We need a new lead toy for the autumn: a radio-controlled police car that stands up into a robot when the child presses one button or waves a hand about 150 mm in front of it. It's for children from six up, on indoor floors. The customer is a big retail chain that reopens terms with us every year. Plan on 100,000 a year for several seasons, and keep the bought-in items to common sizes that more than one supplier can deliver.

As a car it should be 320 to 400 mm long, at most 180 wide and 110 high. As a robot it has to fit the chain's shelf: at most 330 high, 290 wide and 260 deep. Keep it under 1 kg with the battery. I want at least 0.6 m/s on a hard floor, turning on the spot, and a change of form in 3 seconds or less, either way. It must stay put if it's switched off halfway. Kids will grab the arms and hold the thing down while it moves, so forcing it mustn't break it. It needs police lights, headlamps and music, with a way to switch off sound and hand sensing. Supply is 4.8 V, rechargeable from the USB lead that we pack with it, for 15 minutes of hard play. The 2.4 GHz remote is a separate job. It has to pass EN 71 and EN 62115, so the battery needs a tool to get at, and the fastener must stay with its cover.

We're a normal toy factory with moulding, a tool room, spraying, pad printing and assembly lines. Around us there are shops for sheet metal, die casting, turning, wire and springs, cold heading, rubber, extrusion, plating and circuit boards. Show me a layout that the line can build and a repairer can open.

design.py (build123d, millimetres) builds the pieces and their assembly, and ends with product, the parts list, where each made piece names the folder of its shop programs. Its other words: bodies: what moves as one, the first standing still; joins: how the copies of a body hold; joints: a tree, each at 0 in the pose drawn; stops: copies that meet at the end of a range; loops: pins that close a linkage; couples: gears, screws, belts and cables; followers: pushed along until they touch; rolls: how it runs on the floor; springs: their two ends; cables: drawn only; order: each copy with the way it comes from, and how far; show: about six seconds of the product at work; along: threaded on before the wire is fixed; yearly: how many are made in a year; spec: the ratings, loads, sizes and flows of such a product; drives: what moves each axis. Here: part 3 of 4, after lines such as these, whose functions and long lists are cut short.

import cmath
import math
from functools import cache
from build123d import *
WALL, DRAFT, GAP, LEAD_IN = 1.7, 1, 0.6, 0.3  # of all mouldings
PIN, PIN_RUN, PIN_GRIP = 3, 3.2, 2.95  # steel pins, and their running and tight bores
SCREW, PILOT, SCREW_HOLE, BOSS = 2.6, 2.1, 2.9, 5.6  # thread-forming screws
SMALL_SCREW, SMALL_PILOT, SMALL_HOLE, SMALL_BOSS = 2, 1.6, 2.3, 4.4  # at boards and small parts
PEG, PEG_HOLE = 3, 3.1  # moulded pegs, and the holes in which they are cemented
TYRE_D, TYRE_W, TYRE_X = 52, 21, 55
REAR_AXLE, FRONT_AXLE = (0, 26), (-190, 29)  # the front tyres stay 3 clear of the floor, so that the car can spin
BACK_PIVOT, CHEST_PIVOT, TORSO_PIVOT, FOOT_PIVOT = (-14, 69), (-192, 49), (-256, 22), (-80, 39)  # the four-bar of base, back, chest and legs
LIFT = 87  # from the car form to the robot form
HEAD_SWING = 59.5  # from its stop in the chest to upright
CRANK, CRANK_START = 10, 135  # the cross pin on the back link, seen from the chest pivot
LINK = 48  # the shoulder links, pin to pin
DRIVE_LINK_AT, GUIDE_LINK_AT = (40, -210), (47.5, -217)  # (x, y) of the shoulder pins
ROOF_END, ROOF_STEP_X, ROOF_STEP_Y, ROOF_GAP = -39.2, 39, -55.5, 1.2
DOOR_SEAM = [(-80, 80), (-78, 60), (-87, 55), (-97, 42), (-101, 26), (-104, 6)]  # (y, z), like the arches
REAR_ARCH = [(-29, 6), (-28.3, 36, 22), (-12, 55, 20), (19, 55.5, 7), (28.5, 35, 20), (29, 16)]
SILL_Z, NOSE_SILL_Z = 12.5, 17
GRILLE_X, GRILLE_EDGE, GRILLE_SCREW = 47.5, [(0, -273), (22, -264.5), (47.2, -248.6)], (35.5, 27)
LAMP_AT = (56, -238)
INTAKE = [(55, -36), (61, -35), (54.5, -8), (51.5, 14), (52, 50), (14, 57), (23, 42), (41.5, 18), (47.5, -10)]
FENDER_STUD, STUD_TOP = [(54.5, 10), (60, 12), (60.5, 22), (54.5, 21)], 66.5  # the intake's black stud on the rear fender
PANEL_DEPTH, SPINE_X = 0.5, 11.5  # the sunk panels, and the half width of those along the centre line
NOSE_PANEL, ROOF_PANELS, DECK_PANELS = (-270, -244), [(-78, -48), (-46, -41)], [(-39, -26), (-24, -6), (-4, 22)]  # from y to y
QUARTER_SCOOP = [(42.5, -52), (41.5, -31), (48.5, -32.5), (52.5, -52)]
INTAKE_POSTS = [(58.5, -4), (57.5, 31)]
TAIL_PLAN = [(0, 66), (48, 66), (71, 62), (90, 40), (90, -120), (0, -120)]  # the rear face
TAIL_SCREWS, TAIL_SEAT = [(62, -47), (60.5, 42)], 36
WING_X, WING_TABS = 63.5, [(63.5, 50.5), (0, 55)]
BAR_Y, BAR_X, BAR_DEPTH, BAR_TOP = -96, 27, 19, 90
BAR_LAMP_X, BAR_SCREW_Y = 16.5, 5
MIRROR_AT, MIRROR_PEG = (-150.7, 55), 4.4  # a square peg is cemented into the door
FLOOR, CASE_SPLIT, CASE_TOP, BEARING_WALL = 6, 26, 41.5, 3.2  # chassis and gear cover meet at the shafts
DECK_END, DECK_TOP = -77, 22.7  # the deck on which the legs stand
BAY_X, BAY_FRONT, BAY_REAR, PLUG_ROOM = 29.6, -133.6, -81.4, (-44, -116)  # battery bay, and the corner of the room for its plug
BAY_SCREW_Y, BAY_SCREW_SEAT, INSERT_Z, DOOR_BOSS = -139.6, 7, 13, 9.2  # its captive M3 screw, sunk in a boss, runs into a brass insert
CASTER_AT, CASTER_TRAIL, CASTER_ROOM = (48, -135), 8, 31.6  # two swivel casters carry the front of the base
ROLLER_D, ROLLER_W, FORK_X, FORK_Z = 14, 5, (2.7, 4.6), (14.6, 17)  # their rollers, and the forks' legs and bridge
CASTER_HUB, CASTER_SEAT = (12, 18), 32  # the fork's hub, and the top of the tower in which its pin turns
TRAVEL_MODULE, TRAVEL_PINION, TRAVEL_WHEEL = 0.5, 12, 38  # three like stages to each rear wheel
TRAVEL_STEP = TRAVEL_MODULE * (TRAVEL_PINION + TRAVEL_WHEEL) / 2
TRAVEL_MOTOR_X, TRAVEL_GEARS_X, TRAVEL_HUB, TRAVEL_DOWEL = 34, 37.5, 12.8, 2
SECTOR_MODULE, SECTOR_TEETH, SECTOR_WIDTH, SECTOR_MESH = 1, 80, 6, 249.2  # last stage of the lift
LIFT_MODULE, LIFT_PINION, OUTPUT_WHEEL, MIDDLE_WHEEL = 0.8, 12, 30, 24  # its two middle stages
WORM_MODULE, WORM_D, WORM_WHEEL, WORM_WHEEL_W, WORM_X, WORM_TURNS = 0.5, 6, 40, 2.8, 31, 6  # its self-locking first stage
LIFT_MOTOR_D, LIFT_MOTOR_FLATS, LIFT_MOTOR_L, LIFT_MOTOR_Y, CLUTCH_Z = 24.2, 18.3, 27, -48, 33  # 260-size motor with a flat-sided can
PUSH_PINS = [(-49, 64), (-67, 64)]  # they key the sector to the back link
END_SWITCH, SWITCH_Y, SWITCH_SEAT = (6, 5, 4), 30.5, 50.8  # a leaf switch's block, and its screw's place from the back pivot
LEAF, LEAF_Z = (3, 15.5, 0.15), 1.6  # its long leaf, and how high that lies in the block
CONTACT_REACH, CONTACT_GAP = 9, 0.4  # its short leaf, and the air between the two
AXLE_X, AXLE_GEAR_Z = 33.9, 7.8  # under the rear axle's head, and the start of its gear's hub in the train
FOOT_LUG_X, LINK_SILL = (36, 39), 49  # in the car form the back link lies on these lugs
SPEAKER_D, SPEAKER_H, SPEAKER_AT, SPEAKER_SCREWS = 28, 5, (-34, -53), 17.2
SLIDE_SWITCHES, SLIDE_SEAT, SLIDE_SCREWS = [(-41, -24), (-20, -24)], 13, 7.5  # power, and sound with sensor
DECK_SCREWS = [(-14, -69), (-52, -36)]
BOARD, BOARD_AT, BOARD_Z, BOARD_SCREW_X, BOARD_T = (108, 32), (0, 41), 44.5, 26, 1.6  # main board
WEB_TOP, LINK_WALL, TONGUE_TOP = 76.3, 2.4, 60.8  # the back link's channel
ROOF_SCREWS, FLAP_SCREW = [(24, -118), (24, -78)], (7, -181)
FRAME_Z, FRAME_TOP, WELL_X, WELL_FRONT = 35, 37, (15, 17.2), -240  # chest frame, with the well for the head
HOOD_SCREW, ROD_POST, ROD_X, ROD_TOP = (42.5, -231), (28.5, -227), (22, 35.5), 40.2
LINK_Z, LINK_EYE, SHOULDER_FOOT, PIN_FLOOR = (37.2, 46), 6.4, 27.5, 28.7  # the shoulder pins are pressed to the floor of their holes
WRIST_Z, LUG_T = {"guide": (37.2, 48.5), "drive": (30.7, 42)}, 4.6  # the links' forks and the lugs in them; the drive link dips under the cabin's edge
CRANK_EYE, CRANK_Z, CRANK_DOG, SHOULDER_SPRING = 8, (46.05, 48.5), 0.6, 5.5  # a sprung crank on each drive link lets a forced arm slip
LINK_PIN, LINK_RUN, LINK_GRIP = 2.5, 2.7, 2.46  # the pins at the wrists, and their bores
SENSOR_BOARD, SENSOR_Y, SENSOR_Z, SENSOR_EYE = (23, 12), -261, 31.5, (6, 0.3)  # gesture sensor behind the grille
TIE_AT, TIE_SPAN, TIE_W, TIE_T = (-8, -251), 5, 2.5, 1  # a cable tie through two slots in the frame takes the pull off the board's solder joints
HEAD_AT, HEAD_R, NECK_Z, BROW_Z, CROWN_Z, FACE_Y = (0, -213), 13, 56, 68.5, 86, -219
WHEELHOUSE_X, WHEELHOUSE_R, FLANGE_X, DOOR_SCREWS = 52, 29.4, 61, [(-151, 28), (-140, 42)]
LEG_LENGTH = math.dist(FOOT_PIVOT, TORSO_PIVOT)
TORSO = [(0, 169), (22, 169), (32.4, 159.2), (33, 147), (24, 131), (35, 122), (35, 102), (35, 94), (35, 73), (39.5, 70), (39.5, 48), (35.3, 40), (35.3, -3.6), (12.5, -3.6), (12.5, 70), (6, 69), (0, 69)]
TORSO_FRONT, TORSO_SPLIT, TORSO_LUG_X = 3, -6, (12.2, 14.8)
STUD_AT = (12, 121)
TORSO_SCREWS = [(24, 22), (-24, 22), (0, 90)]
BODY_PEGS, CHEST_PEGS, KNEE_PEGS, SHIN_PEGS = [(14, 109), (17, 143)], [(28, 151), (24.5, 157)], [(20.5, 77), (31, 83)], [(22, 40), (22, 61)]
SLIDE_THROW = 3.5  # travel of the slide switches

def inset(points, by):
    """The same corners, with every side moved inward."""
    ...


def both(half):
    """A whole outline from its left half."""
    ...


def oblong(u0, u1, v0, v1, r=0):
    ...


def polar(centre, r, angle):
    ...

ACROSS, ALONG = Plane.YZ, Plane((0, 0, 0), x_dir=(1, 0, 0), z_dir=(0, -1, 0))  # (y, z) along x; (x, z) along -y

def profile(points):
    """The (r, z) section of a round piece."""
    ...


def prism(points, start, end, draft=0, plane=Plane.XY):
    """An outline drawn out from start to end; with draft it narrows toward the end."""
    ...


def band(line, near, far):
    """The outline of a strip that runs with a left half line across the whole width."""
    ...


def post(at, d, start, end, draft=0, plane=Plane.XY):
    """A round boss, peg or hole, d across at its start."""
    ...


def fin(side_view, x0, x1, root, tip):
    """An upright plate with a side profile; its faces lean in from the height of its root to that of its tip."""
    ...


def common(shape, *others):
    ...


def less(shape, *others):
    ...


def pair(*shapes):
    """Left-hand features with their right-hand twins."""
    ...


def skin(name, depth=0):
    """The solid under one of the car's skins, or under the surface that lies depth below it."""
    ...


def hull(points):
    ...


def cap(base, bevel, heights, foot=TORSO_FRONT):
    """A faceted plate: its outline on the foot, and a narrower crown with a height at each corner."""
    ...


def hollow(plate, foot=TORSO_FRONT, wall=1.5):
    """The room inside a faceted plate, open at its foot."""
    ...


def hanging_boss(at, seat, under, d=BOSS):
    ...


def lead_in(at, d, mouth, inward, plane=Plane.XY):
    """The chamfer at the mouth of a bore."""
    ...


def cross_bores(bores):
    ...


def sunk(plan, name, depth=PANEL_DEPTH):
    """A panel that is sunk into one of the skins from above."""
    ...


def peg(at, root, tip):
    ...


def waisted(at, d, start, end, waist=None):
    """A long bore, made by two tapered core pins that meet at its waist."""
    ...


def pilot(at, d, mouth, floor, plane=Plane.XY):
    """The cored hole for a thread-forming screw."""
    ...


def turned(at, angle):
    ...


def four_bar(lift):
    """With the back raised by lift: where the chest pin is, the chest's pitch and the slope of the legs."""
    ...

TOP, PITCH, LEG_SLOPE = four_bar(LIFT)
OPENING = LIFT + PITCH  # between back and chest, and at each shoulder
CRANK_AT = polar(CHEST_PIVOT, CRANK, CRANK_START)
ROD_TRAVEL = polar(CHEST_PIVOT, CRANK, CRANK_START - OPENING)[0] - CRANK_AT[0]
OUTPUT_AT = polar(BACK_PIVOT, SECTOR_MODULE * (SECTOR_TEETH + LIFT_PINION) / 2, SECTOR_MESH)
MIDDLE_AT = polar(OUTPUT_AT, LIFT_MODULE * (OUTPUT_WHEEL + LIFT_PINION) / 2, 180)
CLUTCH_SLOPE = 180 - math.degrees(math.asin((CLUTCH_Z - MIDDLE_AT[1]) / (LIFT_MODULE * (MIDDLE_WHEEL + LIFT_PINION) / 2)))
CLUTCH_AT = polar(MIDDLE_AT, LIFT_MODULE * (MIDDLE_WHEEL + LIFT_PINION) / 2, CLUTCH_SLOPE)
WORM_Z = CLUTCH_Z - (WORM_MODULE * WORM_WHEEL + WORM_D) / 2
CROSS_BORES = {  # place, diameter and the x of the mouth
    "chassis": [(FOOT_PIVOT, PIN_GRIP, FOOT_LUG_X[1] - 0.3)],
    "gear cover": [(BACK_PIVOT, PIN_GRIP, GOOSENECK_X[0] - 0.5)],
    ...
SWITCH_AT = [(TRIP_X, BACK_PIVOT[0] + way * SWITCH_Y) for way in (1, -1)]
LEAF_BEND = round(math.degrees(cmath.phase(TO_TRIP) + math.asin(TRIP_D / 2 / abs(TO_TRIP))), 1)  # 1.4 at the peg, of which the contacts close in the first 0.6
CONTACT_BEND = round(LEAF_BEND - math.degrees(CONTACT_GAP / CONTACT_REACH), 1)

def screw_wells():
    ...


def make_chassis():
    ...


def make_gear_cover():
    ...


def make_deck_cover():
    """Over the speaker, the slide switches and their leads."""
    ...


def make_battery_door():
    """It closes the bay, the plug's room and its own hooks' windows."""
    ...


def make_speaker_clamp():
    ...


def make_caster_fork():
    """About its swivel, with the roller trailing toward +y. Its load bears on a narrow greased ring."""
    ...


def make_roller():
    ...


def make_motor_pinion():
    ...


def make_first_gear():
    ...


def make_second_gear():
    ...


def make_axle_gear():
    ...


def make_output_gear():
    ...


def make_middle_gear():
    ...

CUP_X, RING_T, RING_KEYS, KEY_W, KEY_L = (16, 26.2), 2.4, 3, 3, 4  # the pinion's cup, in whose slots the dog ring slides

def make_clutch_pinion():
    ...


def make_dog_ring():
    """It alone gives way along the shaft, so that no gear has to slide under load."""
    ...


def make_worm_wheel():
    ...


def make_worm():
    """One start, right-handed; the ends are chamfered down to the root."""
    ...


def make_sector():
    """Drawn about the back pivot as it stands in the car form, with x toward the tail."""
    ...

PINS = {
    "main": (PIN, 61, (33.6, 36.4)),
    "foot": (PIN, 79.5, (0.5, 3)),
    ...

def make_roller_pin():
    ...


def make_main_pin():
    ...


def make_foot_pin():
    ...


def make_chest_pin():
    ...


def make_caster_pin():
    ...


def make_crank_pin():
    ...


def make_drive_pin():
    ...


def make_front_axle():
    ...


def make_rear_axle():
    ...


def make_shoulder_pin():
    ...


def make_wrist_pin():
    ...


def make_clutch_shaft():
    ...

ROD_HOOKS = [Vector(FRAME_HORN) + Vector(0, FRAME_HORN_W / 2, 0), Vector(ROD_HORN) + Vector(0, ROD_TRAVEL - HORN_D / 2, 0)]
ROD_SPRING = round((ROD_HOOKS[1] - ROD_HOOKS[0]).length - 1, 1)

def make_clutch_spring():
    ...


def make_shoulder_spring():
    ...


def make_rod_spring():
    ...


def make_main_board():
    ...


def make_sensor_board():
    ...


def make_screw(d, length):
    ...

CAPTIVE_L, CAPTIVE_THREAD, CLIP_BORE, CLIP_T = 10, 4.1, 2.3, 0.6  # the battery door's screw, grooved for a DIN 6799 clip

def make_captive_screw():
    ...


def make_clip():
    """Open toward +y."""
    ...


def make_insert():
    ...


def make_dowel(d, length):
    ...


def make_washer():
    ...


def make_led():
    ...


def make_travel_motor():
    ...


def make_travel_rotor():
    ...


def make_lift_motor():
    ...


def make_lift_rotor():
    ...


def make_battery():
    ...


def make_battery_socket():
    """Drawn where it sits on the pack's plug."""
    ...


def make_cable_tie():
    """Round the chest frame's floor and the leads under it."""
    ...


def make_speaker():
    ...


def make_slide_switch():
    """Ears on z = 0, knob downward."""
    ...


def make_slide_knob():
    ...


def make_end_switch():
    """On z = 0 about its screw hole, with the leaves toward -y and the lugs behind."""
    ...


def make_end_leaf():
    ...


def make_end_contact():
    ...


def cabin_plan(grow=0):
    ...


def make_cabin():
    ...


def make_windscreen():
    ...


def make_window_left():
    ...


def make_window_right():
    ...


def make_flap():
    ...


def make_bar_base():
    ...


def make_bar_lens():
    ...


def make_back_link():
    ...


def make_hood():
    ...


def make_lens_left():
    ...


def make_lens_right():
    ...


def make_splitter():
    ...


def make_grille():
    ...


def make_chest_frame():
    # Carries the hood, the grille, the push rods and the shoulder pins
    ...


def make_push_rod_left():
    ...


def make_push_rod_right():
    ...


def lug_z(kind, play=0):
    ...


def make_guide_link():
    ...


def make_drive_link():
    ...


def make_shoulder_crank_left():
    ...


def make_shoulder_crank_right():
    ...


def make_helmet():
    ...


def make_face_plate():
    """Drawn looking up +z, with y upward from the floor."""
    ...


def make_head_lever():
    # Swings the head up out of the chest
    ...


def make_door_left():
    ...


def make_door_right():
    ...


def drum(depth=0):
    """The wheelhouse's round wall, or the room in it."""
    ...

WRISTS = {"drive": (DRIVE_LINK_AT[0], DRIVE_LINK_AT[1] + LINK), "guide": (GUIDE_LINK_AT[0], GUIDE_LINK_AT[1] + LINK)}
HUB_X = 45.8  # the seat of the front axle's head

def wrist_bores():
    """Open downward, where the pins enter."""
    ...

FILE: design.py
def wheelhouse(side):
    (ax, ay), (bx, by), (y, z) = WRISTS["drive"], WRISTS["guide"], FRONT_AXLE
    lugs = {"drive": [(62, ay - 3.3), (ax - 3, ay - 3, 2), (ax - 3, ay + 3, 2), (62, ay + 9)], "guide": [(53, by - 7), (bx - 3, by - 3, 2), (bx - 3, by + 3, 2), (53, by + 3.3)]}
    flange = [(-175, DECK_TOP + 0.1), (-145, DECK_TOP + 0.1, 1), (-134.5, 40, 3), (-137, 46, 3), (-160, 48), (-180, 48)]  # in the car form its foot rests on the deck
    with BuildPart() as part:
        add(common(drum(), skin("door", WALL + 0.15), prism(oblong(-230, -150, 17.9, 70), 40, 80, 0.6, ACROSS)))
        add(prism(flange, FLANGE_X, FLANGE_X + WALL, plane=ACROSS))
        add([common(prism(lug, 20, 60), prism(oblong(-180, -150, *lug_z(kind, 0.01 * (63 - WRISTS[kind][0]) - 0.05)), 63, 34, 0.55, ACROSS)) for kind, lug in lugs.items()])
        add(drum(1.5), mode=Mode.SUBTRACT)
        add([post(FRONT_AXLE, 10, WHEELHOUSE_X + 1, HUB_X - 1.8, 2, ACROSS), post(FRONT_AXLE, 7, WHEELHOUSE_X + 1, TYRE_X - 1.2, 2, ACROSS)])
        add([prism(rib, WHEELHOUSE_X + 1, WHEELHOUSE_X - 1.5, 1, ACROSS) for rib in (*(oblong(y + 3, y + 26, z + rise, z + rise + 1.2) for rise in (-3.6, 2.4)), *(oblong(y - ahead - 1.2, y - ahead, z - 9, z + 3.5) for ahead in (10, 19)))])
        add([post(FRONT_AXLE, PIN_RUN, 40, 60, plane=ACROSS), post(FRONT_AXLE, 6.2, 40, HUB_X, plane=ACROSS), *(post(at, SCREW_HOLE, 55, 70, plane=ACROSS) for at in DOOR_SCREWS)], mode=Mode.SUBTRACT)
        add([*wrist_bores(), *(lead_in(at, LINK_GRIP, lug_z(kind)[0], 1) for kind, at in WRISTS.items())], mode=Mode.SUBTRACT)
        if side < 0:
            mirror(about=Plane.YZ, mode=Mode.REPLACE)
    return part.part


def make_wheelhouse_left():
    return wheelhouse(1)


def make_wheelhouse_right():
    return wheelhouse(-1)


def wing_mirror(side):
    (y, z), half = MIRROR_AT, MIRROR_PEG / 2
    shell = [(67, 63.3, 1.5), (78, 63, 1.5), (80.5, 67.5, 1.5), (67.5, 68.6, 1.5)]
    stalk = [(66.5, z - half), (75.2, z - half), (75.2, z + 3), (76, 64), (71.5, 64), (70.8, z + half), (66.5, z + half)]
    with BuildPart() as part:
        add([prism(shell, -y - half, -y + 3.3, 10, ALONG), prism(stalk, -y - half, -y + half, 0.55, ALONG)])
        add(prism(inset([p[:2] for p in shell], 1.3), -y - half - 0.5, -y + 0.8, 10, ALONG), mode=Mode.SUBTRACT)
        add(less(skin("door", -0.1), prism(oblong(y - 3, y + 3, z - half, z + half), 60, 80, plane=ACROSS)), mode=Mode.SUBTRACT)
        if side < 0:
            mirror(about=Plane.YZ, mode=Mode.REPLACE)
    return part.part


def make_mirror_left():
    return wing_mirror(1)


def make_mirror_right():
    return wing_mirror(-1)


# ================================================================ tail
@cache
def tail(depth=0):
    return common(skin("tail", depth), prism(inset(both(TAIL_PLAN[1:-1]), depth - 1), 4, 95, 2))


def tail_edges():
    """What lies ahead of the tail's seam, and what lies under its sills and arches."""
    ahead = [*((y + GAP, z - GAP * (50 < z < 70)) for y, z in DOOR_SEAM), (-120, 6), (-120, 100), (DOOR_SEAM[0][0] + GAP, 100)]
    below = [(-120, 0), (-120, SILL_Z), (-40, SILL_Z), (-37, SILL_Z + 3), (REAR_ARCH[0][0], SILL_Z + 3), *REAR_ARCH[1:], (52, 22), (64, 31), (80, 31), (80, 0)]
    return [prism(side_view, -90, 90, plane=ACROSS) for side_view in (ahead, below)]


def make_tail_shell():
    bosses = [hanging_boss(at, TAIL_SEAT, skin("tail", 0.9)) for at in TAIL_SCREWS]
    with BuildPart() as part:
        add(tail())
        add([tail(WALL), *tail_edges()], mode=Mode.SUBTRACT)
        add([prism(cabin_plan(ROOF_GAP), 55, 100), *pair(prism(INTAKE, 45, 90), prism(FENDER_STUD, 50, 90))], mode=Mode.SUBTRACT)
        add([*(sunk(oblong(-SPINE_X, SPINE_X, *span), "tail") for span in DECK_PANELS), *pair(sunk(QUARTER_SCOOP, "tail"))], mode=Mode.SUBTRACT)
        add(pair(*bosses, *(common(peg(at, 70, 56.3), skin("tail", 0.9)) for at in INTAKE_POSTS)))
        add(pair(*(pilot(at, PILOT, TAIL_SEAT, TAIL_SEAT + depth) for at, depth in zip(TAIL_SCREWS, (8, 18)))), mode=Mode.SUBTRACT)
        add([prism(oblong(x - 1.17, x + 1.17, y - 3, y + 3), 50, 80) for x, y in (*WING_TABS, (-WING_X, WING_TABS[0][1]))], mode=Mode.SUBTRACT)
    return part.part


def intake(side):
    plan = [(54.6, -39), (63, -39), (62.5, 34), (55, 36), (55, 53), (10, 60), (10, 52), (39.8, 17), (46.2, -10), (50, -24)]
    with BuildPart() as part:
        add(common(skin("tail", WALL + 0.1), prism(plan, 40, 90)))
        add(prism(inset(FENDER_STUD, 0.1), 59, 63, 0.6))
        add(prism(inset(FENDER_STUD, 0.15), 63, STUD_TOP, 25))
        add([skin("tail", WALL + 1.4), prism(inset(FENDER_STUD, 1.5), 55, 63.5, 2)], mode=Mode.SUBTRACT)
        add([post(at, PEG_HOLE, 50, 70) for at in INTAKE_POSTS], mode=Mode.SUBTRACT)
        if side < 0:
            mirror(about=Plane.YZ, mode=Mode.REPLACE)
    return part.part


def make_intake_left():
    return intake(1)


def make_intake_right():
    return intake(-1)


def make_wing():
    blade = [(0, 74.6), (22, 74.2), (36, 75.2), (WING_X, 72.6)]
    plan = [(0, 63), (24, 62), (34, 59.5), (WING_X, 59), (WING_X, 71), (36, 74), (24, 74.5), (0, 78)]
    plate = [(39, 56), (39.4, 61.5), (57, 74), (75, 76.6), (74.6, 72), (68, 66), (55, 60), (55, 56)]
    lean = [(WING_X - 1.15, 55), (WING_X + 1.15, 55), (WING_X + 0.85, 78), (WING_X - 1.45, 78)]
    keel = [(39, 60), (40, 73), (54, 77), (82.5, 78), (82, 74.6), (68, 71.5), (62, 64), (62, 60)]
    with BuildPart() as part:
        add(common(prism(both(plan), 60, 90), prism(band(blade, 0, -2.4), -90, -40, plane=ALONG)))
        add([*pair(common(prism(plate, 55, 70, plane=ACROSS), prism(lean, -90, -30, plane=ALONG))), fin(keel, -1.35, 1.35, 79, 58)])
        add(skin("tail", -0.05), mode=Mode.SUBTRACT)
        add([prism(oblong(x - 1.13, x + 1.13, y - 2.9, y + 2.9), z + 1.5, z - 5.5, 0.55) for x, y, z in ((*WING_TABS[0], 59), (-WING_X, WING_TABS[0][1], 59), (*WING_TABS[1], 65))])
    return part.part


# ================================================================ torso, legs and armour
def torso_reliefs():
    breast = cap(both([(4, 122.6), (6.6, 124), (8.8, 149), (12, 166)]), 1.2, (9, 10, 13, 8, 8, 13, 10, 9), TORSO_FRONT - 1)
    return [breast, *pair(cap(oblong(15, 33.5, 4, 31.5), 3, (4.5, 4.5, 7, 7), TORSO_FRONT - 1))]


def make_torso_front():
    plan, reliefs = both(TORSO[1:-1]), torso_reliefs()
    lug = [(160, TORSO_FRONT), (LEG_LENGTH + 4.1, TORSO_FRONT, 2.9), (LEG_LENGTH + 4, -3.4, 2.9), (165, TORSO_SPLIT), (160.3, TORSO_SPLIT)]
    pegs = [*BODY_PEGS, *CHEST_PEGS, *KNEE_PEGS, *SHIN_PEGS]
    with BuildPart() as part:
        add([prism(plan, TORSO_SPLIT, TORSO_FRONT, DRAFT), *reliefs, prism(oblong(-6, 6, 151.5, 155.7, 2), 9, 13, 8)])
        add([prism(inset(plan, WALL), TORSO_SPLIT - 1, TORSO_FRONT - WALL, DRAFT), *(hollow(r, TORSO_FRONT - 1) for r in reliefs)], mode=Mode.SUBTRACT)
        add([Solid.extrude(hollow(r, TORSO_FRONT - 1).faces().sort_by(Axis.Z)[0], (0, 0, -2)) for r in reliefs], mode=Mode.SUBTRACT)
        add(pair(fin(lug, *TORSO_LUG_X, TORSO_SPLIT, TORSO_FRONT)))
        add([post(at, BOSS, TORSO_SPLIT, TORSO_FRONT + (2 if at[0] else -0.5), -0.6) for at in TORSO_SCREWS])
        add([*(pilot(at, PILOT, TORSO_SPLIT, TORSO_FRONT - 1.2) for at in TORSO_SCREWS), *pair(*(post(at, PEG_HOLE, -2, 5) for at in pegs))], mode=Mode.SUBTRACT)
        add(cross_bores(CROSS_BORES["torso"]), mode=Mode.SUBTRACT)
    return part.part


def torso_backs():
    low = TORSO_SPLIT
    calf = hull([(13.2, 7, low), (34.6, 7, low), (34.2, 80, low), (14, 80, low), (15.5, 24, -27), (33.2, 24, -27), (16, 48, -33), (33, 48, -33), (16, 62, -27), (33, 62, -27), (16, 78, -17), (32.5, 78, -17)])
    hips = hull([(way * x, y, z) for way in (-1, 1) for x, y, z in ((33.6, 73, low), (33, 99, low), (31.5, 75, -19), (30, 95, -15))])
    return [*pair(calf), hips]


def make_torso_rear():
    backs = torso_backs()
    ribs = [common(prism(oblong(30, 40, y, y + 2.6), TORSO_SPLIT, -26, 1), backs[0].moved(Pos(0.8, 0, 0))) for y in range(30, 62, 5)]
    with BuildPart() as part:
        add([*backs, *pair(*ribs)])
        add([hollow(back, TORSO_SPLIT, WALL) for back in backs], mode=Mode.SUBTRACT)
        add([common(post(at, BOSS + 2 * WALL, TORSO_SPLIT, -40, -0.7), back) for at, back in zip(TORSO_SCREWS, backs)])
        add([*(post(at, BOSS, TORSO_SPLIT - WALL, -40, -0.7) for at in TORSO_SCREWS), *(post(at, SCREW_HOLE, 0, -10) for at in TORSO_SCREWS)], mode=Mode.SUBTRACT)
    return part.part


def armour(plates, pegs, extras=(), marks=(), notch=None, side=1):
    """Hollow faceted plates on pegs; extras stand on them, marks are sunk in, and a notch clears a neighbour."""
    rooms = [hollow(plate) for plate in plates]
    if notch:
        plates, rooms = ([less(shape, prism(inset(notch, -grow), TORSO_FRONT - 1, 15, -8)) for shape in shapes] for shapes, grow in ((plates, 0), (rooms, 1.5)))
    with BuildPart() as part:
        add([*plates, *extras])
        add(rooms, mode=Mode.SUBTRACT)
        add([half for x, y, top in pegs for half in (peg((x, y), TORSO_FRONT, TORSO_FRONT - 2.8), post((x, y), PEG, TORSO_FRONT, top, -DRAFT))])
        if marks:
            add(list(marks), mode=Mode.SUBTRACT)
        if side < 0:
            mirror(about=Plane.YZ, mode=Mode.REPLACE)
    return part.part


def engraved(plate, *outlines):
    """Panels and lines that are sunk into a plate's crown."""
    return [less(prism(points, 20, TORSO_FRONT + 1.5), plate.moved(Pos(0, 0, -0.4))) for points in outlines]


def make_body_armour():
    waist = cap(both([(4.6, 83), (22, 96.8), (22, 122)]), 1.8, (10.6, 8.2, 9.5, 9.5, 8.2, 10.6))
    buckle = cap(both([(7, 94.5), (12.3, 104), (8, 118.5)]), 1.8, (14,) * 6)
    strap = cap([(7.4, 120), (19.5, 120), (25.3, 146), (18.5, 158), (9.8, 149)], 1.1, (13.5, 12.5, 13.5, 11.5, 15.5))
    hip = cap([(20.4, 98.5), (35, 105), (35, 121.5), (20.4, 121.5)], 2.2, (7.5, 6, 6.5, 8.5))
    belt = cap([(-2, 82.5), (5, 82.5), (23, 96.5), (21, 102), (-2, 89.5)], 0.9, (11.5, 11.5, 8.5, 8.5, 11.5))
    groin = cap(both([(3.5, 71), (5.6, 84.6)]), 1.4, (7, 8.5, 8.5, 7))
    coil = [post(polar((22, 122), 3.1 * k, 36), 5.6, TORSO_FRONT, 8.2 - 0.4 * k, 8) for k in range(4)]
    studs = [post(STUD_AT, 9.2, TORSO_FRONT, 16, 2), post(STUD_AT, 6, 15.5, 17, 25), post((27.5, 112), 5.4, 6, 9.2, 20)]
    marks = [prism(both([(3.8, 98.5), (7.4, 104.5), (4.4, 114.5)]), 15, 13.5, 20), *pair(post(STUD_AT, 6.2, TORSO_FRONT - 1, 14.5, 2))]
    marks += pair(*engraved(strap, *(oblong(y / 8 - 5.5, y / 5 - 7.5, y, y + 0.7) for y in (130, 135, 140))), *engraved(waist, oblong(16.6, 17.3, 102, 116), *(oblong(13, 16.9, y, y + 0.7) for y in (107, 112))))
    marks += pair(*engraved(hip, [(23.6, 116), (31.4, 116), (30, 118.4), (25, 118.4)]))
    return armour([waist, buckle, groin, *pair(strap, hip)], [(way * x, y, top) for way in (-1, 1) for (x, y), top in zip(BODY_PEGS, (9.2, 13.4))], pair(belt, *coil, *studs), marks)


def chest_plate(side):
    outer = cap([(19, 158.4), (25.8, 146.2), (30.5, 144.5), (35, 155), (28, 163), (22, 165), (17.5, 165)], 2, (11, 10, 9.5, 7, 6.5, 8.5, 10))
    inner = cap([(9.9, 152), (11.1, 150.8), (18.4, 158.4), (21, 165), (13.1, 165)], 0.6, (11, 11.5, 11.5, 9, 11))
    return armour([outer, inner], [(*at, top) for at, top in zip(CHEST_PEGS, (8.5, 8.9))], side=side)


KNEE = [(14.5, 80), (15, 74.5), (23.5, 68.4), (36.5, 77), (37, 93), (27, 88.5)]


def knee_plate(side):
    knee = cap(KNEE, 2.2, (8.5, 8.5, 10.5, 7, 6.5, 9))
    greave = cap([(29, 53), (39.5, 48.5), (39.5, 76), (35, 79), (29, 75)], 1.2, (9, 5.5, 5.5, 7, 9))
    inner = cap([(12.5, 52), (15.3, 54), (15.3, 75.5), (12.5, 75)], 0.5, (5.5, 6.5, 6.5, 5.5))
    lines = [*engraved(knee, [(19, 78.6), (24, 78.6), (33.5, 85.5), (33.5, 86.4), (23.8, 79.3), (19, 79.3)]), *engraved(greave, [(32, 56), (36.5, 54), (36.5, 70), (34, 72.5), (32, 70)])]
    return armour([knee, greave], [(*at, top) for at, top in zip(KNEE_PEGS, (8.4, 7.3))], [inner, prism(oblong(14, 17, 74.2, 77), TORSO_FRONT, 5.5)], lines, side=side)


def shin_plate(side):
    upper = cap([(15.6, 75), (16, 50), (28.6, 50), (28.7, 75)], 2, (8, 9, 9, 8))
    lower = cap([(13.2, 32.5), (32.5, 32.5), (28, 53), (16.2, 53)], 2.2, (6.5, 6.5, 9.5, 9.5))
    flutes = [less(prism([(x - 0.4, 35.5), (x + 0.4, 35.5), (8.8 + 0.6 * x + 0.4, 48), (8.8 + 0.6 * x - 0.4, 48)], 5, 12), lower.moved(Pos(0, 0, -0.45))) for x in (18, 22, 26)]
    return armour([upper, lower], [(*SHIN_PEGS[0], 6.4), (*SHIN_PEGS[1], 7.6)], marks=flutes, notch=inset([(12, 76.6), *KNEE[2:4], (24, 90)], -0.2), side=side)


def make_chest_plate_left():
    return chest_plate(1)


def make_chest_plate_right():
    return chest_plate(-1)


def make_knee_plate_left():
    return knee_plate(1)


def make_knee_plate_right():
    return knee_plate(-1)


def make_shin_plate_left():
    return shin_plate(1)


def make_shin_plate_right():
    return shin_plate(-1)


# ================================================================ wheels, along +z from the tyre's inner face
RIM_D, SPOKES, DRUM_D, DRUM_W, HUB_D, HUB_END = 38, 8, 46.6, 17.6, 6.2, 14.5


def make_wheel():
    r, hub = DRUM_D / 2, HUB_D / 2
    with BuildPart() as part:
        revolve(profile([(0, -1), (hub, -1), (hub, 0), (r, 0), (r - 0.19, DRUM_W, 0.5), (r - 1.4, DRUM_W), (r - 1.6, 1.5, 0.8), (hub + 0.2, 1.5), (hub, HUB_END - 3), (hub, HUB_END - LEAD_IN), (hub - LEAD_IN, HUB_END), (0, HUB_END)]), Axis.Z)
        add(waisted((0, 0), PIN_GRIP, -1, HUB_END, 5), mode=Mode.SUBTRACT)
    return part.part


def make_rim():
    lip, socket = RIM_D / 2, HUB_D / 2 + 0.05
    with BuildPart() as part:
        revolve(profile([(lip, 18), (lip, 20.3), (lip - 0.6, TYRE_W), (16.4, TYRE_W), (15.9, 19.6), (15.9, 18)]), Axis.Z)
        revolve(profile([(0, 16.6), (2, 16.4), (2.1, HUB_END), (socket, HUB_END), (socket, 11.7), (4.5, 11.7), (4.6, 14), (4.5, 17), (2.6, 17.3), (2.2, 18.3), (0, 18.5)]), Axis.Z)
        revolve(profile([(8.4, 15.3), (10, 15.8), (9.9, 17.4), (8.5, 16.9)]), Axis.Z)
        spoke = extrude(profile([(4, 14), (16.2, 18), (16.4, 20.6), (4, 16.7)]), 0.8, both=True, mode=Mode.PRIVATE)
        with PolarLocations(0, SPOKES):
            add(spoke)
        with Locations((0, 0, TYRE_W)), PolarLocations(17.4, 2 * SPOKES, 360 / SPOKES / 4):
            Cylinder(0.5, 0.8, mode=Mode.SUBTRACT)
    return part.part


def make_tyre():
    r, seat, width = TYRE_D / 2, DRUM_D / 2 - 0.5, TYRE_W - 0.3
    tread = [p for z in (6, width / 2, width - 6) for p in ((r, z - 0.6), (r - 0.5, z - 0.4), (r - 0.5, z + 0.4), (r, z + 0.6))]
    with BuildPart() as part:
        revolve(profile([(seat, 0), (r, 0, 1.8), *tread, (r, width, 3), (RIM_D / 2 + 0.05, width), (RIM_D / 2 + 0.05, DRUM_W + 0.3), (r - 4.4, DRUM_W), (seat - 0.15, DRUM_W)]), Axis.Z)
    return part.part


# ================================================================ assembly, in the robot form
SIDES = (1, -1)
BACK = turned(BACK_PIVOT, -LIFT)
CHEST = Pos(0, TOP[0] - CHEST_PIVOT[0], TOP[1] - CHEST_PIVOT[1]) * turned(CHEST_PIVOT, PITCH)
LEGS = Pos(0, *FOOT_PIVOT) * Rot(LEG_SLOPE, 0, 0)
RODS = CHEST * Pos(0, ROD_TRAVEL, 0)
ARM = {side: CHEST * Pos(side * LINK * math.sin(math.radians(OPENING)), LINK * (math.cos(math.radians(OPENING)) - 1), 0) for side in SIDES}
UP = Rot(180, 0, 0)

def across(x, at, way=1, angle=0):
    """On a pin that runs across, with the piece's z toward way."""
    return Location(Plane((x, *at), x_dir=(0, 1, 0), z_dir=(way, 0, 0))) * Rot(0, 0, angle)


def shoulder(at, side):
    return CHEST * Pos(side * at[0], at[1], 0) * Rot(0, 0, -side * OPENING)


def rod_spring_place(side):
    start, end = (Vector(side * p.X, p.Y, p.Z) for p in ROD_HOOKS)
    return CHEST * Location(Plane((start + end) / 2, z_dir=end - start)) * Pos(0, 0, -ROD_SPRING / 2)


def meshed(angle, teeth, other_teeth, toward):
    """How a gear must be turned to mesh with one that stands at angle."""
    return toward + 180 - 180 / other_teeth + (toward - angle) * teeth / other_teeth


OUTPUT_TURN = meshed(SECTOR_MESH - LIFT, SECTOR_TEETH, LIFT_PINION, SECTOR_MESH)
MIDDLE_TURN = meshed(OUTPUT_TURN, OUTPUT_WHEEL, LIFT_PINION, 180)
CLUTCH_TURN = meshed(MIDDLE_TURN, MIDDLE_WHEEL, LIFT_PINION, CLUTCH_SLOPE)
WORM_START = CLUTCH_AT[0] + WORM_TURNS * math.pi * WORM_MODULE / 2
WORM_TURN = 90 - 180 * WORM_TURNS + WORM_WHEEL * (CLUTCH_TURN - 270) + 180
SECOND_TURN = meshed(0, TRAVEL_WHEEL, TRAVEL_PINION, 0)
FIRST_TURN = meshed(SECOND_TURN, TRAVEL_WHEEL, TRAVEL_PINION, 0)
PINION_TURN = meshed(FIRST_TURN, TRAVEL_WHEEL, TRAVEL_PINION, 0)
SECOND_AT, FIRST_AT, MOTOR_AT = ((k * TRAVEL_STEP, REAR_AXLE[1]) for k in (1, 2, 3))
CLUTCH = across(0, CLUTCH_AT, 1, CLUTCH_TURN)
LIFT_MOTOR = Pos(WORM_X, LIFT_MOTOR_Y, WORM_Z) * Rot(90, 0, 0)
END_SWITCHES = [Pos(*at, SWITCH_SEAT) * Rot(0, 0, angle) for at, angle in zip(SWITCH_AT, (0, 180))]
CONTACT_ROOTS = [place * Pos(0, -END_SWITCH[1] / 2, LEAF_Z + LEAF[2] + CONTACT_GAP) for place in END_SWITCHES]
LEAF_ROOTS = [place * Pos(0, -END_SWITCH[1] / 2, LEAF_Z) for place in END_SWITCHES]
CRANKS = {side: shoulder(DRIVE_LINK_AT, side) * Rot(0, 0, side * CRANK_START) for side in SIDES}
CASTER, ROLLER_AT = {side: Pos(side * CASTER_AT[0], CASTER_AT[1], 0) for side in SIDES}, (CASTER_TRAIL, ROLLER_D / 2)
PACK_AT = Pos(0, (BAY_FRONT + BAY_REAR) / 2, FLOOR + 0.05)
WHEELS = [*(across(side * TYRE_X, REAR_AXLE, side) for side in SIDES), *(ARM[side] * across(side * TYRE_X, FRONT_AXLE, side) for side in SIDES)]

if __name__ == "__main__":
    wheel, rim, tyre = make_wheel(), make_rim(), make_tyre()
    led, bar_lens, caster_fork, roller, roller_pin = make_led(), make_bar_lens(), make_caster_fork(), make_roller(), make_roller_pin()
    guide_link, drive_link, rod_spring, shoulder_spring, drive_pin = make_guide_link(), make_drive_link(), make_rod_spring(), make_shoulder_spring(), make_drive_pin()
    screw, small_screw, long_small_screw, washer = make_screw(SCREW, 8), make_screw(SMALL_SCREW, 6), make_screw(SMALL_SCREW, 8), make_washer()
    hood_screw, rod_screw, travel_dowel, lift_dowel = make_screw(SCREW, 10), make_screw(SCREW, 6), make_dowel(TRAVEL_DOWEL, 16), make_dowel(PIN, 24)
    main_pin, chest_pin, caster_pin, shoulder_pin, wrist_pin = make_main_pin(), make_chest_pin(), make_caster_pin(), make_shoulder_pin(), make_wrist_pin()
    front_axle, rear_axle, travel_motor, travel_rotor = make_front_axle(), make_rear_axle(), make_travel_motor(), make_travel_rotor()
    motor_pinion, first_gear, second_gear, axle_gear = make_motor_pinion(), make_first_gear(), make_second_gear(), make_axle_gear()
    slide_switch, slide_knob, end_switch, end_leaf, end_contact = make_slide_switch(), make_slide_knob(), make_end_switch(), make_end_leaf(), make_end_contact()
    assembly = Compound(children=[
        make_chassis(),  # Chassis-1
        make_gear_cover(),  # Gear cover-1
        make_deck_cover(),  # Deck cover-1
        make_battery_door(),  # Battery door-1
        make_tail_shell(),  # Tail shell-1
        make_intake_left(),  # Intake left-1
        make_intake_right(),  # Intake right-1
        make_wing(),  # Wing-1
        PACK_AT * make_battery(),  # Battery-1
        PACK_AT * make_battery_socket(),  # Battery socket-1
        Pos(0, BAY_SCREW_Y, INSERT_Z) * UP * make_insert(),  # Battery insert-1
        Pos(*BOARD_AT, BOARD_Z) * make_main_board(),  # Main board-1
        Pos(*SPEAKER_AT, FLOOR + WALL) * make_speaker(),  # Speaker-1
        Pos(*SPEAKER_AT, FLOOR + WALL + SPEAKER_H) * make_speaker_clamp(),  # Speaker clamp-1
        *[Pos(*at, SLIDE_SEAT) * slide_switch for at in SLIDE_SWITCHES],  # Slide switch
        *[Pos(x + SLIDE_THROW / 2, y, SLIDE_SEAT) * slide_knob for x, y in SLIDE_SWITCHES],  # Slide knob
        *[place * end_switch for place in END_SWITCHES],  # End switch
        *[place * Rot(-bend, 0, 0) * end_leaf for place, bend in zip(LEAF_ROOTS, (0, LEAF_BEND))],  # End leaf
        *[place * Rot(-bend, 0, 0) * end_contact for place, bend in zip(CONTACT_ROOTS, (0, CONTACT_BEND))],  # End contact
        *[CASTER[side] * caster_fork for side in SIDES],  # Caster fork
        *[CASTER[side] * Pos(0, 0, CASTER_SEAT + 0.25) * UP * caster_pin for side in SIDES],  # Caster pin
        *[CASTER[side] * across(0, ROLLER_AT, side) * roller for side in SIDES],  # Roller
        *[CASTER[side] * across(side * FORK_X[1], ROLLER_AT, -side) * roller_pin for side in SIDES],  # Roller pin
        *[across(side * TRAVEL_MOTOR_X, MOTOR_AT, side) * travel_motor for side in SIDES],  # Travel motor
        *[across(side * TRAVEL_MOTOR_X, MOTOR_AT, side) * travel_rotor for side in SIDES],  # Travel rotor
        *[across(side * (TRAVEL_GEARS_X + 0.2), MOTOR_AT, side, PINION_TURN) * motor_pinion for side in SIDES],  # Motor pinion
        *[across(side * TRAVEL_GEARS_X, FIRST_AT, side, FIRST_TURN) * first_gear for side in SIDES],  # First gear
        *[across(side * TRAVEL_GEARS_X, SECOND_AT, side, SECOND_TURN) * second_gear for side in SIDES],  # Second gear
        *[across(side * TRAVEL_GEARS_X, REAR_AXLE, side) * axle_gear for side in SIDES],  # Axle gear
        *[across(side * 35.9, at, side) * travel_dowel for side in SIDES for at in (FIRST_AT, SECOND_AT)],  # Travel dowel
        *[across(side * AXLE_X, REAR_AXLE, side) * rear_axle for side in SIDES],  # Rear axle
        *[place * wheel for place in WHEELS],  # Wheel
        *[place * rim for place in WHEELS],  # Rim
        *[place * tyre for place in WHEELS],  # Tyre
        LIFT_MOTOR * make_lift_motor(),  # Lift motor-1
        LIFT_MOTOR * make_lift_rotor(),  # Lift rotor-1
        LIFT_MOTOR * Pos(0, 0, LIFT_MOTOR_Y - WORM_START) * Rot(0, 0, WORM_TURN) * make_worm(),  # Worm-1
        CLUTCH * make_worm_wheel(),  # Worm wheel-1
        CLUTCH * make_clutch_pinion(),  # Clutch pinion-1
        CLUTCH * make_clutch_shaft(),  # Clutch shaft-1
        CLUTCH * Pos(0, 0, CUP_X[0]) * make_clutch_spring(),  # Clutch spring-1
        CLUTCH * make_dog_ring(),  # Dog ring-1
        across(0, MIDDLE_AT, 1, MIDDLE_TURN) * make_middle_gear(),  # Middle gear-1
        across(0, OUTPUT_AT, 1, OUTPUT_TURN) * make_output_gear(),  # Output gear-1
        *[across(-7.2, at) * lift_dowel for at in (MIDDLE_AT, OUTPUT_AT)],  # Lift dowel
        across(0, BACK_PIVOT, 1, -LIFT) * make_sector(),  # Sector-1
        *[place * across(30, at, -1) * main_pin for place, at in ((Pos(), BACK_PIVOT), *((BACK, at) for at in PUSH_PINS))],  # Main pin
        across(FOOT_LUG_X[1], FOOT_PIVOT, -1) * make_foot_pin(),  # Foot pin-1
        BACK * make_back_link(),  # Back link-1
        BACK * make_cabin(),  # Cabin-1
        BACK * make_windscreen(),  # Windscreen-1
        BACK * make_window_left(),  # Window left-1
        BACK * make_window_right(),  # Window right-1
        BACK * make_flap(),  # Flap-1
        BACK * make_bar_base(),  # Light bar base-1
        BACK * Pos(0, BAR_Y, BAR_TOP) * bar_lens,  # Red lens-1
        BACK * Pos(0, BAR_Y, BAR_TOP) * Rot(0, 0, 180) * bar_lens,  # Blue lens-1
        *[BACK * Pos(side * BAR_LAMP_X, BAR_Y, BAR_TOP - 2.5) * led for side in SIDES],  # Bar LED
        BACK * across(26.1, CRANK_AT, -1) * make_crank_pin(),  # Crank pin-1
        *[place * across(x, at, -1) * chest_pin for place, x, at in ((BACK, 20.1, CHEST_PIVOT), (CHEST, TORSO_LUG_X[1] + 3.2, TORSO_PIVOT))],  # Chest pin
        LEGS * make_torso_front(),  # Torso front-1
        LEGS * make_torso_rear(),  # Torso rear-1
        LEGS * make_body_armour(),  # Body armour-1
        LEGS * make_chest_plate_left(),  # Chest plate left-1
        LEGS * make_chest_plate_right(),  # Chest plate right-1
        LEGS * make_knee_plate_left(),  # Knee plate left-1
        LEGS * make_knee_plate_right(),  # Knee plate right-1
        LEGS * make_shin_plate_left(),  # Shin plate left-1
        LEGS * make_shin_plate_right(),  # Shin plate right-1
        CHEST * make_chest_frame(),  # Chest frame-1
        CHEST * make_hood(),  # Hood-1
        CHEST * make_splitter(),  # Splitter-1
        CHEST * make_grille(),  # Grille-1
        CHEST * make_lens_left(),  # Lamp lens left-1
        CHEST * make_lens_right(),  # Lamp lens right-1
        *[CHEST * Pos(side * LAMP_AT[0], LAMP_AT[1], FRAME_Z - 1) * led for side in SIDES],  # Headlamp LED
        CHEST * Pos(0, SENSOR_Y, SENSOR_Z) * Rot(90, 0, 0) * make_sensor_board(),  # Sensor board-1
        CHEST * Pos(*TIE_AT) * make_cable_tie(),  # Cable tie-1
        CHEST * make_head_lever(),  # Head lever-1
        CHEST * make_helmet(),  # Helmet-1
        CHEST * Rot(90, 0, 0) * make_face_plate(),  # Face-1
        RODS * make_push_rod_left(),  # Push rod left-1
        RODS * make_push_rod_right(),  # Push rod right-1
        *[shoulder(DRIVE_LINK_AT, side) * drive_link for side in SIDES],  # Drive link
        CRANKS[1] * make_shoulder_crank_left(),  # Shoulder crank left-1
        CRANKS[-1] * make_shoulder_crank_right(),  # Shoulder crank right-1
        *[rod_spring_place(side) * rod_spring for side in SIDES],  # Rod spring
        *[CRANKS[side] * Pos(0, 0, CRANK_Z[1]) * shoulder_spring for side in SIDES],  # Shoulder spring
        *[CRANKS[side] * Pos(0, 0, CRANK_Z[1] + SHOULDER_SPRING + 0.5) * UP * drive_pin for side in SIDES],  # Drive pin
        *[shoulder(GUIDE_LINK_AT, side) * guide_link for side in SIDES],  # Guide link
        *[shoulder(GUIDE_LINK_AT, side) * Pos(0, 0, PIN_FLOOR + PINS["shoulder"][1]) * UP * shoulder_pin for side in SIDES],  # Shoulder pin
        *[ARM[side] * Pos(side * x, y, WRIST_Z[kind][0] - 0.15) * wrist_pin for side in SIDES for kind, (x, y) in WRISTS.items()],  # Wrist pin
        ARM[1] * make_door_left(),  # Door left-1
        ARM[-1] * make_door_right(),  # Door right-1
        ARM[1] * make_wheelhouse_left(),  # Wheelhouse left-1
        ARM[-1] * make_wheelhouse_right(),  # Wheelhouse right-1
        ARM[1] * make_mirror_left(),  # Mirror left-1
        ARM[-1] * make_mirror_right(),  # Mirror right-1
        *[ARM[side] * across(side * (HUB_X - 0.2), FRONT_AXLE, side) * front_axle for side in SIDES],  # Front axle
        *[Pos(x, y, seat - WALL) * UP * screw for x, y, seat in screw_wells()],  # Base screw
        *[Pos(*at, CASE_SPLIT + WALL) * screw for at in DECK_SCREWS],  # Deck screw
        Pos(0, BAY_SCREW_Y, BAY_SCREW_SEAT) * UP * make_captive_screw(),  # Battery screw-1
        Pos(0, BAY_SCREW_Y, BAY_SCREW_SEAT + CAPTIVE_L - CAPTIVE_THREAD - CLIP_T) * make_clip(),  # Battery clip-1
        *[Pos(SPEAKER_AT[0] + way * SPEAKER_SCREWS, SPEAKER_AT[1], FLOOR + 2 * WALL + SPEAKER_H) * small_screw for way in SIDES],  # Speaker screw
        *[Pos(x + way * SLIDE_SCREWS, y, SLIDE_SEAT + 0.5) * small_screw for x, y in SLIDE_SWITCHES for way in SIDES],  # Switch screw
        *[place * Pos(0, 0, END_SWITCH[2]) * long_small_screw for place in END_SWITCHES],  # End screw
        *[Pos(side * BOARD_SCREW_X, BOARD_AT[1], BOARD_Z + BOARD_T) * small_screw for side in SIDES],  # Board screw
        *[BACK * Pos(side * x, y, WEB_TOP - WALL) * UP * screw for side in SIDES for x, y in ROOF_SCREWS],  # Roof screw
        *[BACK * Pos(0, BAR_Y + way * BAR_SCREW_Y, WEB_TOP - WALL) * UP * long_small_screw for way in SIDES],  # Bar screw
        *[BACK * Pos(side * FLAP_SCREW[0], FLAP_SCREW[1], TONGUE_TOP - 1.8) * UP * long_small_screw for side in SIDES],  # Flap screw
        *[LEGS * Pos(*at, TORSO_SPLIT - WALL) * UP * screw for at in TORSO_SCREWS],  # Torso screw
        *[CHEST * Pos(side * HOOD_SCREW[0], HOOD_SCREW[1], FRAME_Z - WALL) * UP * hood_screw for side in SIDES],  # Hood screw
        *[CHEST * Pos(side * GRILLE_SCREW[0], -241, GRILLE_SCREW[1]) * Rot(-90, 0, 0) * screw for side in SIDES],  # Grille screw
        CHEST * Pos(0, SENSOR_Y, SENSOR_Z) * Rot(-90, 0, 0) * small_screw,  # Sensor screw-1
        *[CHEST * Pos(side * ROD_POST[0], ROD_POST[1], ROD_TOP + 0.2) * washer for side in SIDES],  # Washer
        *[CRANKS[side] * Pos(0, 0, CRANK_Z[1] + SHOULDER_SPRING) * washer for side in SIDES],  # Washer
        *[CHEST * Pos(side * ROD_POST[0], ROD_POST[1], ROD_TOP + 0.7) * rod_screw for side in SIDES],  # Rod screw
        CHEST * Pos(*HEAD_AT, NECK_Z - 2) * UP * long_small_screw,  # Head screw-1
        *[ARM[side] * across(side * FLANGE_X, at, -side) * screw for side in SIDES for at in DOOR_SCREWS],  # Door screw
    ])


def copies(name, *numbers):
    return [f"{name}-{k}" for k in numbers]


def spot(place, x, y, z):
    return [round(v, 3) for v in (place * Pos(x, y, z)).position]


def heading(place, x, y, z):
    return [round(b - a, 5) for a, b in zip(place.position, (place * Pos(x, y, z)).position)]


def moulded(folder, finish, material="ABS"):
    return {"folder": folder, "material": material, "finish": finish}


def headed(folder):
    return {"folder": folder, "material": "cold-heading steel C10C", "finish": "nickel"}


WHITE, BLACK, SILVER, BLUE, POM = "#f4f4f6 plastic", "#151517 plastic", "#c9cbd0 paint", "#1552c4 paint", "acetal (POM)"
HAND = {1: "left", -1: "right"}
NUMBER = {1: 1, -1: 2}
X, NOWHERE = [1, 0, 0], Pos()
CHEST_UP, CHEST_BACK, BACK_UP, LEGS_FRONT = heading(CHEST, 0, 0, 1), heading(CHEST, 0, 1, 0), heading(BACK, 0, 0, 1), heading(LEGS, 0, 0, 1)

PIECES = {
    **{name: moulded(name.lower().replace(" ", "_"), BLACK) for name in ("Chassis", "Gear cover", "Deck cover", "Battery door", "Intake left", "Intake right", "Wing", "Speaker clamp", "Back link", "Windscreen", "Window left", "Window right", "Wheel", "Torso front", "Torso rear", "Chest frame", "Grille", "Helmet", "Drive link", "Guide link")},
    **{name: moulded(name.lower().replace(" ", "_"), WHITE) for name in ("Tail shell", "Cabin", "Flap", "Hood", "Splitter", "Door left", "Door right", "Wheelhouse left", "Wheelhouse right", "Mirror left", "Mirror right")},
    **{name: moulded(name.lower().replace(" ", "_"), SILVER) for name in ("Body armour", "Knee plate left", "Knee plate right")},
    **{name: moulded(name.lower().replace(" ", "_"), BLUE) for name in ("Chest plate left", "Chest plate right", "Shin plate left", "Shin plate right")},
    **{name: moulded(name.lower().replace(" ", "_"), "#ecebe4 plastic", POM) for name in ("Motor pinion", "Second gear", "Worm", "Clutch pinion", "Dog ring", "Output gear")},
    **{name: moulded(name.lower().replace(" ", "_"), "#e4e0d0 plastic", "PA6") for name in ("First gear", "Axle gear", "Worm wheel", "Middle gear")},
    **{name: moulded(name.lower().replace(" ", "_"), BLACK, POM) for name in ("Caster fork", "Roller", "Push rod left", "Push rod right", "Shoulder crank left", "Shoulder crank right", "Head lever")},
    "Sector": moulded("sector", BLACK, "PA6"),
    "Face": moulded("face_plate", SILVER),
    "Light bar base": moulded("bar_base", WHITE),
    "Red lens": moulded("bar_lens", "#d01818 plastic", "PC"),  # all four lenses are tinted and let the light through
    "Blue lens": moulded("bar_lens", "#1546c8 plastic", "PC"),
    "Lamp lens left": moulded("lens_left", "#9cc4f4 plastic", "PC"),
    "Lamp lens right": moulded("lens_right", "#9cc4f4 plastic", "PC"),
    "Rim": moulded("rim", "chrome"),  # vacuum-metallised under lacquer, not plated
    "Tyre": moulded("tyre", "black rubber", "rubber NR"),
    **{name: headed(name.lower().replace(" ", "_")) for name in ("Main pin", "Foot pin", "Chest pin", "Crank pin", "Caster pin", "Front axle", "Rear axle", "Shoulder pin", "Drive pin", "Wrist pin", "Roller pin", "Clutch shaft")},
    **{name: {"folder": name.lower().replace(" ", "_"), "material": "spring steel", "finish": "steel"} for name in ("Clutch spring", "Shoulder spring", "Rod spring")},
    "Main board": {"folder": "main_board", "material": "FR4", "finish": "green"},
    "Sensor board": {"folder": "sensor_board", "material": "FR4", "finish": "green"},
    "Battery": {"bought": "NiMH battery pack 4.8 V 700 mAh, four AA cells, with resettable fuse, lead and keyed SM plug", "finish": "#2f8f4a plastic", "grams": 78},
    "Battery socket": {"bought": "keyed SM socket, 2-way, 3 A, on leads", "finish": BLACK, "grams": 0.6},
    "Battery insert": {"bought": "INSERT M3x4"},
    "Battery clip": {"bought": "DIN6799 2.3"},
    "Battery screw": {"bought": "pan-head screw M3x10, cross recess, in which a turning shop cuts the E-clip's groove", "finish": "zinc steel", "threads": [{"male": True, "d": 3, "pitch": 0.5, "from": [0, 0, CAPTIVE_THREAD - CAPTIVE_L], "to": [0, 0, -CAPTIVE_L]}]},
    "Cable tie": {"bought": "cable tie 2.5 x 60, nylon", "finish": BLACK, "grams": 0.1},
    "Speaker": {"bought": "speaker 28 mm 8 ohm 0.5 W", "finish": "steel", "grams": 5},
    "Slide switch": {"bought": "slide switch 1P2T 3 A, with ears, holes 15 apart", "finish": "steel", "grams": 1},
    "Slide knob": {"bought": "slide switch 1P2T 3 A, with ears, holes 15 apart", "finish": BLACK, "grams": 0.1},
    **{name: {"bought": "leaf switch, normally open, phosphor bronze leaves, block 6 x 5 x 4 with a screw hole, 0.5 A", "finish": finish, "grams": grams} for name, finish, grams in (("End switch", BLACK, 0.3), ("End leaf", "brass", 0.06), ("End contact", "brass", 0.04))},
    "Travel motor": {"bought": "DC motor 130 size, 4.8 V 1.5 W, 9000 rpm, knurled shaft, suppressed", "finish": "zinc steel", "grams": 17},
    "Travel rotor": {"bought": "DC motor 130 size, 4.8 V 1.5 W, 9000 rpm, knurled shaft, suppressed", "finish": "steel"},
    "Lift motor": {"bought": "DC motor 260 size with flats, 4.8 V 3 W, 9000 rpm, knurled shaft, suppressed", "finish": "zinc steel", "grams": 28},
    "Lift rotor": {"bought": "DC motor 260 size with flats, 4.8 V 3 W, 9000 rpm, knurled shaft, suppressed", "finish": "steel"},
    "Bar LED": {"bought": "LED 3", "finish": "clear"},
    "Headlamp LED": {"bought": "LED 3", "finish": "clear"},
    "Travel dowel": {"bought": "ISO2338 2x16"},
    "Lift dowel": {"bought": "ISO2338 3x24"},
    "Washer": {"bought": "ISO7089 M3"},
    **{name: {"bought": "TAPPING 2.6x8"} for name in ("Base screw", "Deck screw", "Roof screw", "Torso screw", "Grille screw", "Door screw")},
    **{name: {"bought": "TAPPING 2x6"} for name in ("Speaker screw", "Switch screw", "Board screw", "Sensor screw")},
    **{name: {"bought": "TAPPING 2x8"} for name in ("Bar screw", "Flap screw", "Head screw", "End screw")},
    "Hood screw": {"bought": "TAPPING 2.6x10"},
    "Rod screw": {"bought": "TAPPING 2.6x6"},
}

BODIES = {
    "base": ["Chassis-1"],
    "back": ["Back link-1", "Sector-1", "Main pin-2", "Main pin-3", "Cabin-1", "Windscreen-1", "Window left-1", "Window right-1", "Flap-1", "Light bar base-1", "Red lens-1", "Blue lens-1", "Crank pin-1", "Chest pin-1", *copies("Bar LED", 1, 2), *copies("Roof screw", 1, 2, 3, 4), *copies("Bar screw", 1, 2), *copies("Flap screw", 1, 2)],
    "chest": ["Chest frame-1", "Hood-1", "Splitter-1", "Grille-1", "Lamp lens left-1", "Lamp lens right-1", "Sensor board-1", "Sensor screw-1", "Cable tie-1", "Chest pin-2", *copies("Washer", 1, 2, 3, 4), *(c for name in ("Rod spring", "Shoulder pin", "Drive pin", "Headlamp LED", "Hood screw", "Grille screw", "Rod screw") for c in copies(name, 1, 2))],
    "torso": ["Torso front-1", "Torso rear-1", "Body armour-1", *copies("Torso screw", 1, 2, 3), *(f"{plate} plate {hand}-1" for plate in ("Chest", "Knee", "Shin") for hand in HAND.values())],
    "head": ["Head lever-1", "Helmet-1", "Face-1", "Head screw-1"],
    "output gear": ["Output gear-1"],
    "middle gear": ["Middle gear-1"],
    "clutch": ["Clutch shaft-1", "Clutch pinion-1", "Worm wheel-1", "Clutch spring-1", "Dog ring-1"],  # the worm wheel slips past the dog ring when the lift is forced
    "worm": ["Lift rotor-1", "Worm-1"],
    "power knob": ["Slide knob-1"],
    "sound knob": ["Slide knob-2"],
    "car leaf": ["End leaf-1"],
    "robot leaf": ["End leaf-2"],
    "car contact": ["End contact-1"],
    "robot contact": ["End contact-2"],
}
for side, hand in HAND.items():
    n = NUMBER[side]
    BODIES |= {
        f"{hand} wheel": [f"Rear axle-{n}", f"Axle gear-{n}", f"Wheel-{n}", f"Rim-{n}", f"Tyre-{n}"],
        f"{hand} second gear": [f"Second gear-{n}"],
        f"{hand} first gear": [f"First gear-{n}"],
        f"{hand} rotor": [f"Travel rotor-{n}", f"Motor pinion-{n}"],
        f"{hand} caster": [f"Caster fork-{n}", f"Caster pin-{n}"],
        f"{hand} roller": [f"Roller-{n}", f"Roller pin-{n}"],
        f"{hand} rod": [f"Push rod {hand}-1"],
        f"{hand} drive link": [f"Drive link-{n}", f"Shoulder crank {hand}-1", f"Shoulder spring-{n}"],  # the link slips under its crank when the arm is forced
        f"{hand} guide link": [f"Guide link-{n}"],
        f"{hand} arm": [f"Door {hand}-1", f"Wheelhouse {hand}-1", f"Mirror {hand}-1", *copies("Wrist pin", 2 * n - 1, 2 * n), *copies("Door screw", 2 * n - 1, 2 * n)],
        f"{hand} front wheel": [f"Front axle-{n}", f"Wheel-{n + 2}", f"Rim-{n + 2}", f"Tyre-{n + 2}"],
    }


def hinge(name, on, at, axis=X, travel=None, moves=None):
    return {"name": name, "type": "hinge", "on": on, "moves": moves or name, "at": at, "axis": axis, **({"range": sorted(round(a, 2) for a in travel)} if travel else {})}


def slide(name, on, at, axis, travel):
    return {"name": name, "type": "slide", "on": on, "moves": name, "at": at, "axis": axis, "range": sorted(round(a, 2) for a in travel)}


def put(what, way=None, travel=30):
    return {"put": what if isinstance(what, list) else [what], **({"from": way, "travel": travel} if way else {})}


def group(name, *steps):
    return {"group": name, "steps": list(steps)}


def back_of(way):
    return [-v for v in way]


Y, Z = [0, 1, 0], [0, 0, 1]
DOWN, CHEST_DOWN, BACK_DOWN = back_of(Z), back_of(CHEST_UP), back_of(BACK_UP)
OUT = {1: X, -1: back_of(X)}
FOLDED = [0, -OPENING]
JOINTS = [
    hinge("lift", "base", [0, *BACK_PIVOT], travel=[0, LIFT], moves="back"),
    hinge("chest", "back", [0, *TOP], travel=FOLDED),
    hinge("torso", "base", [0, *FOOT_PIVOT], travel=[0, four_bar(0)[2] - LEG_SLOPE]),
    hinge("head", "chest", [0, *TOP], travel=[0, HEAD_SWING]),
    hinge("output gear", "base", [5, *OUTPUT_AT]),
    hinge("middle gear", "base", [5, *MIDDLE_AT]),
    hinge("clutch", "base", [20, *CLUTCH_AT]),
    hinge("worm", "base", [WORM_X, LIFT_MOTOR_Y, WORM_Z], back_of(Y)),
    *(slide(name, "base", [x, y, SLIDE_SEAT], X, [-SLIDE_THROW, 0]) for name, (x, y) in zip(("power knob", "sound knob"), SLIDE_SWITCHES)),
    hinge("car leaf", "base", spot(LEAF_ROOTS[0], 0, 0, 0), back_of(X), [0, LEAF_BEND]) | {"flexes": "End leaf-1"},
    hinge("robot leaf", "base", spot(LEAF_ROOTS[1], 0, 0, 0), X, [-LEAF_BEND, 0]) | {"flexes": "End leaf-2"},
    hinge("car contact", "base", spot(CONTACT_ROOTS[0], 0, 0, 0), back_of(X), [0, CONTACT_BEND]) | {"flexes": "End contact-1"},
    hinge("robot contact", "base", spot(CONTACT_ROOTS[1], 0, 0, 0), X, [-CONTACT_BEND, 0]) | {"flexes": "End contact-2"},
]
LOOPS = [{"between": ["torso", "chest"], "at": spot(CHEST, 0, *TORSO_PIVOT), "axis": X}]
COUPLES = [
    {"follows": "output gear", "drive": "lift", "ratio": -SECTOR_TEETH / LIFT_PINION, "between": ["Output gear-1", "Sector-1"]},
    {"follows": "middle gear", "drive": "output gear", "ratio": -OUTPUT_WHEEL / LIFT_PINION, "between": ["Middle gear-1", "Output gear-1"]},
    {"follows": "clutch", "drive": "middle gear", "ratio": -MIDDLE_WHEEL / LIFT_PINION, "between": ["Clutch pinion-1", "Middle gear-1"]},
    {"follows": "worm", "drive": "clutch", "ratio": WORM_WHEEL, "between": ["Worm-1", "Worm wheel-1"]},
]
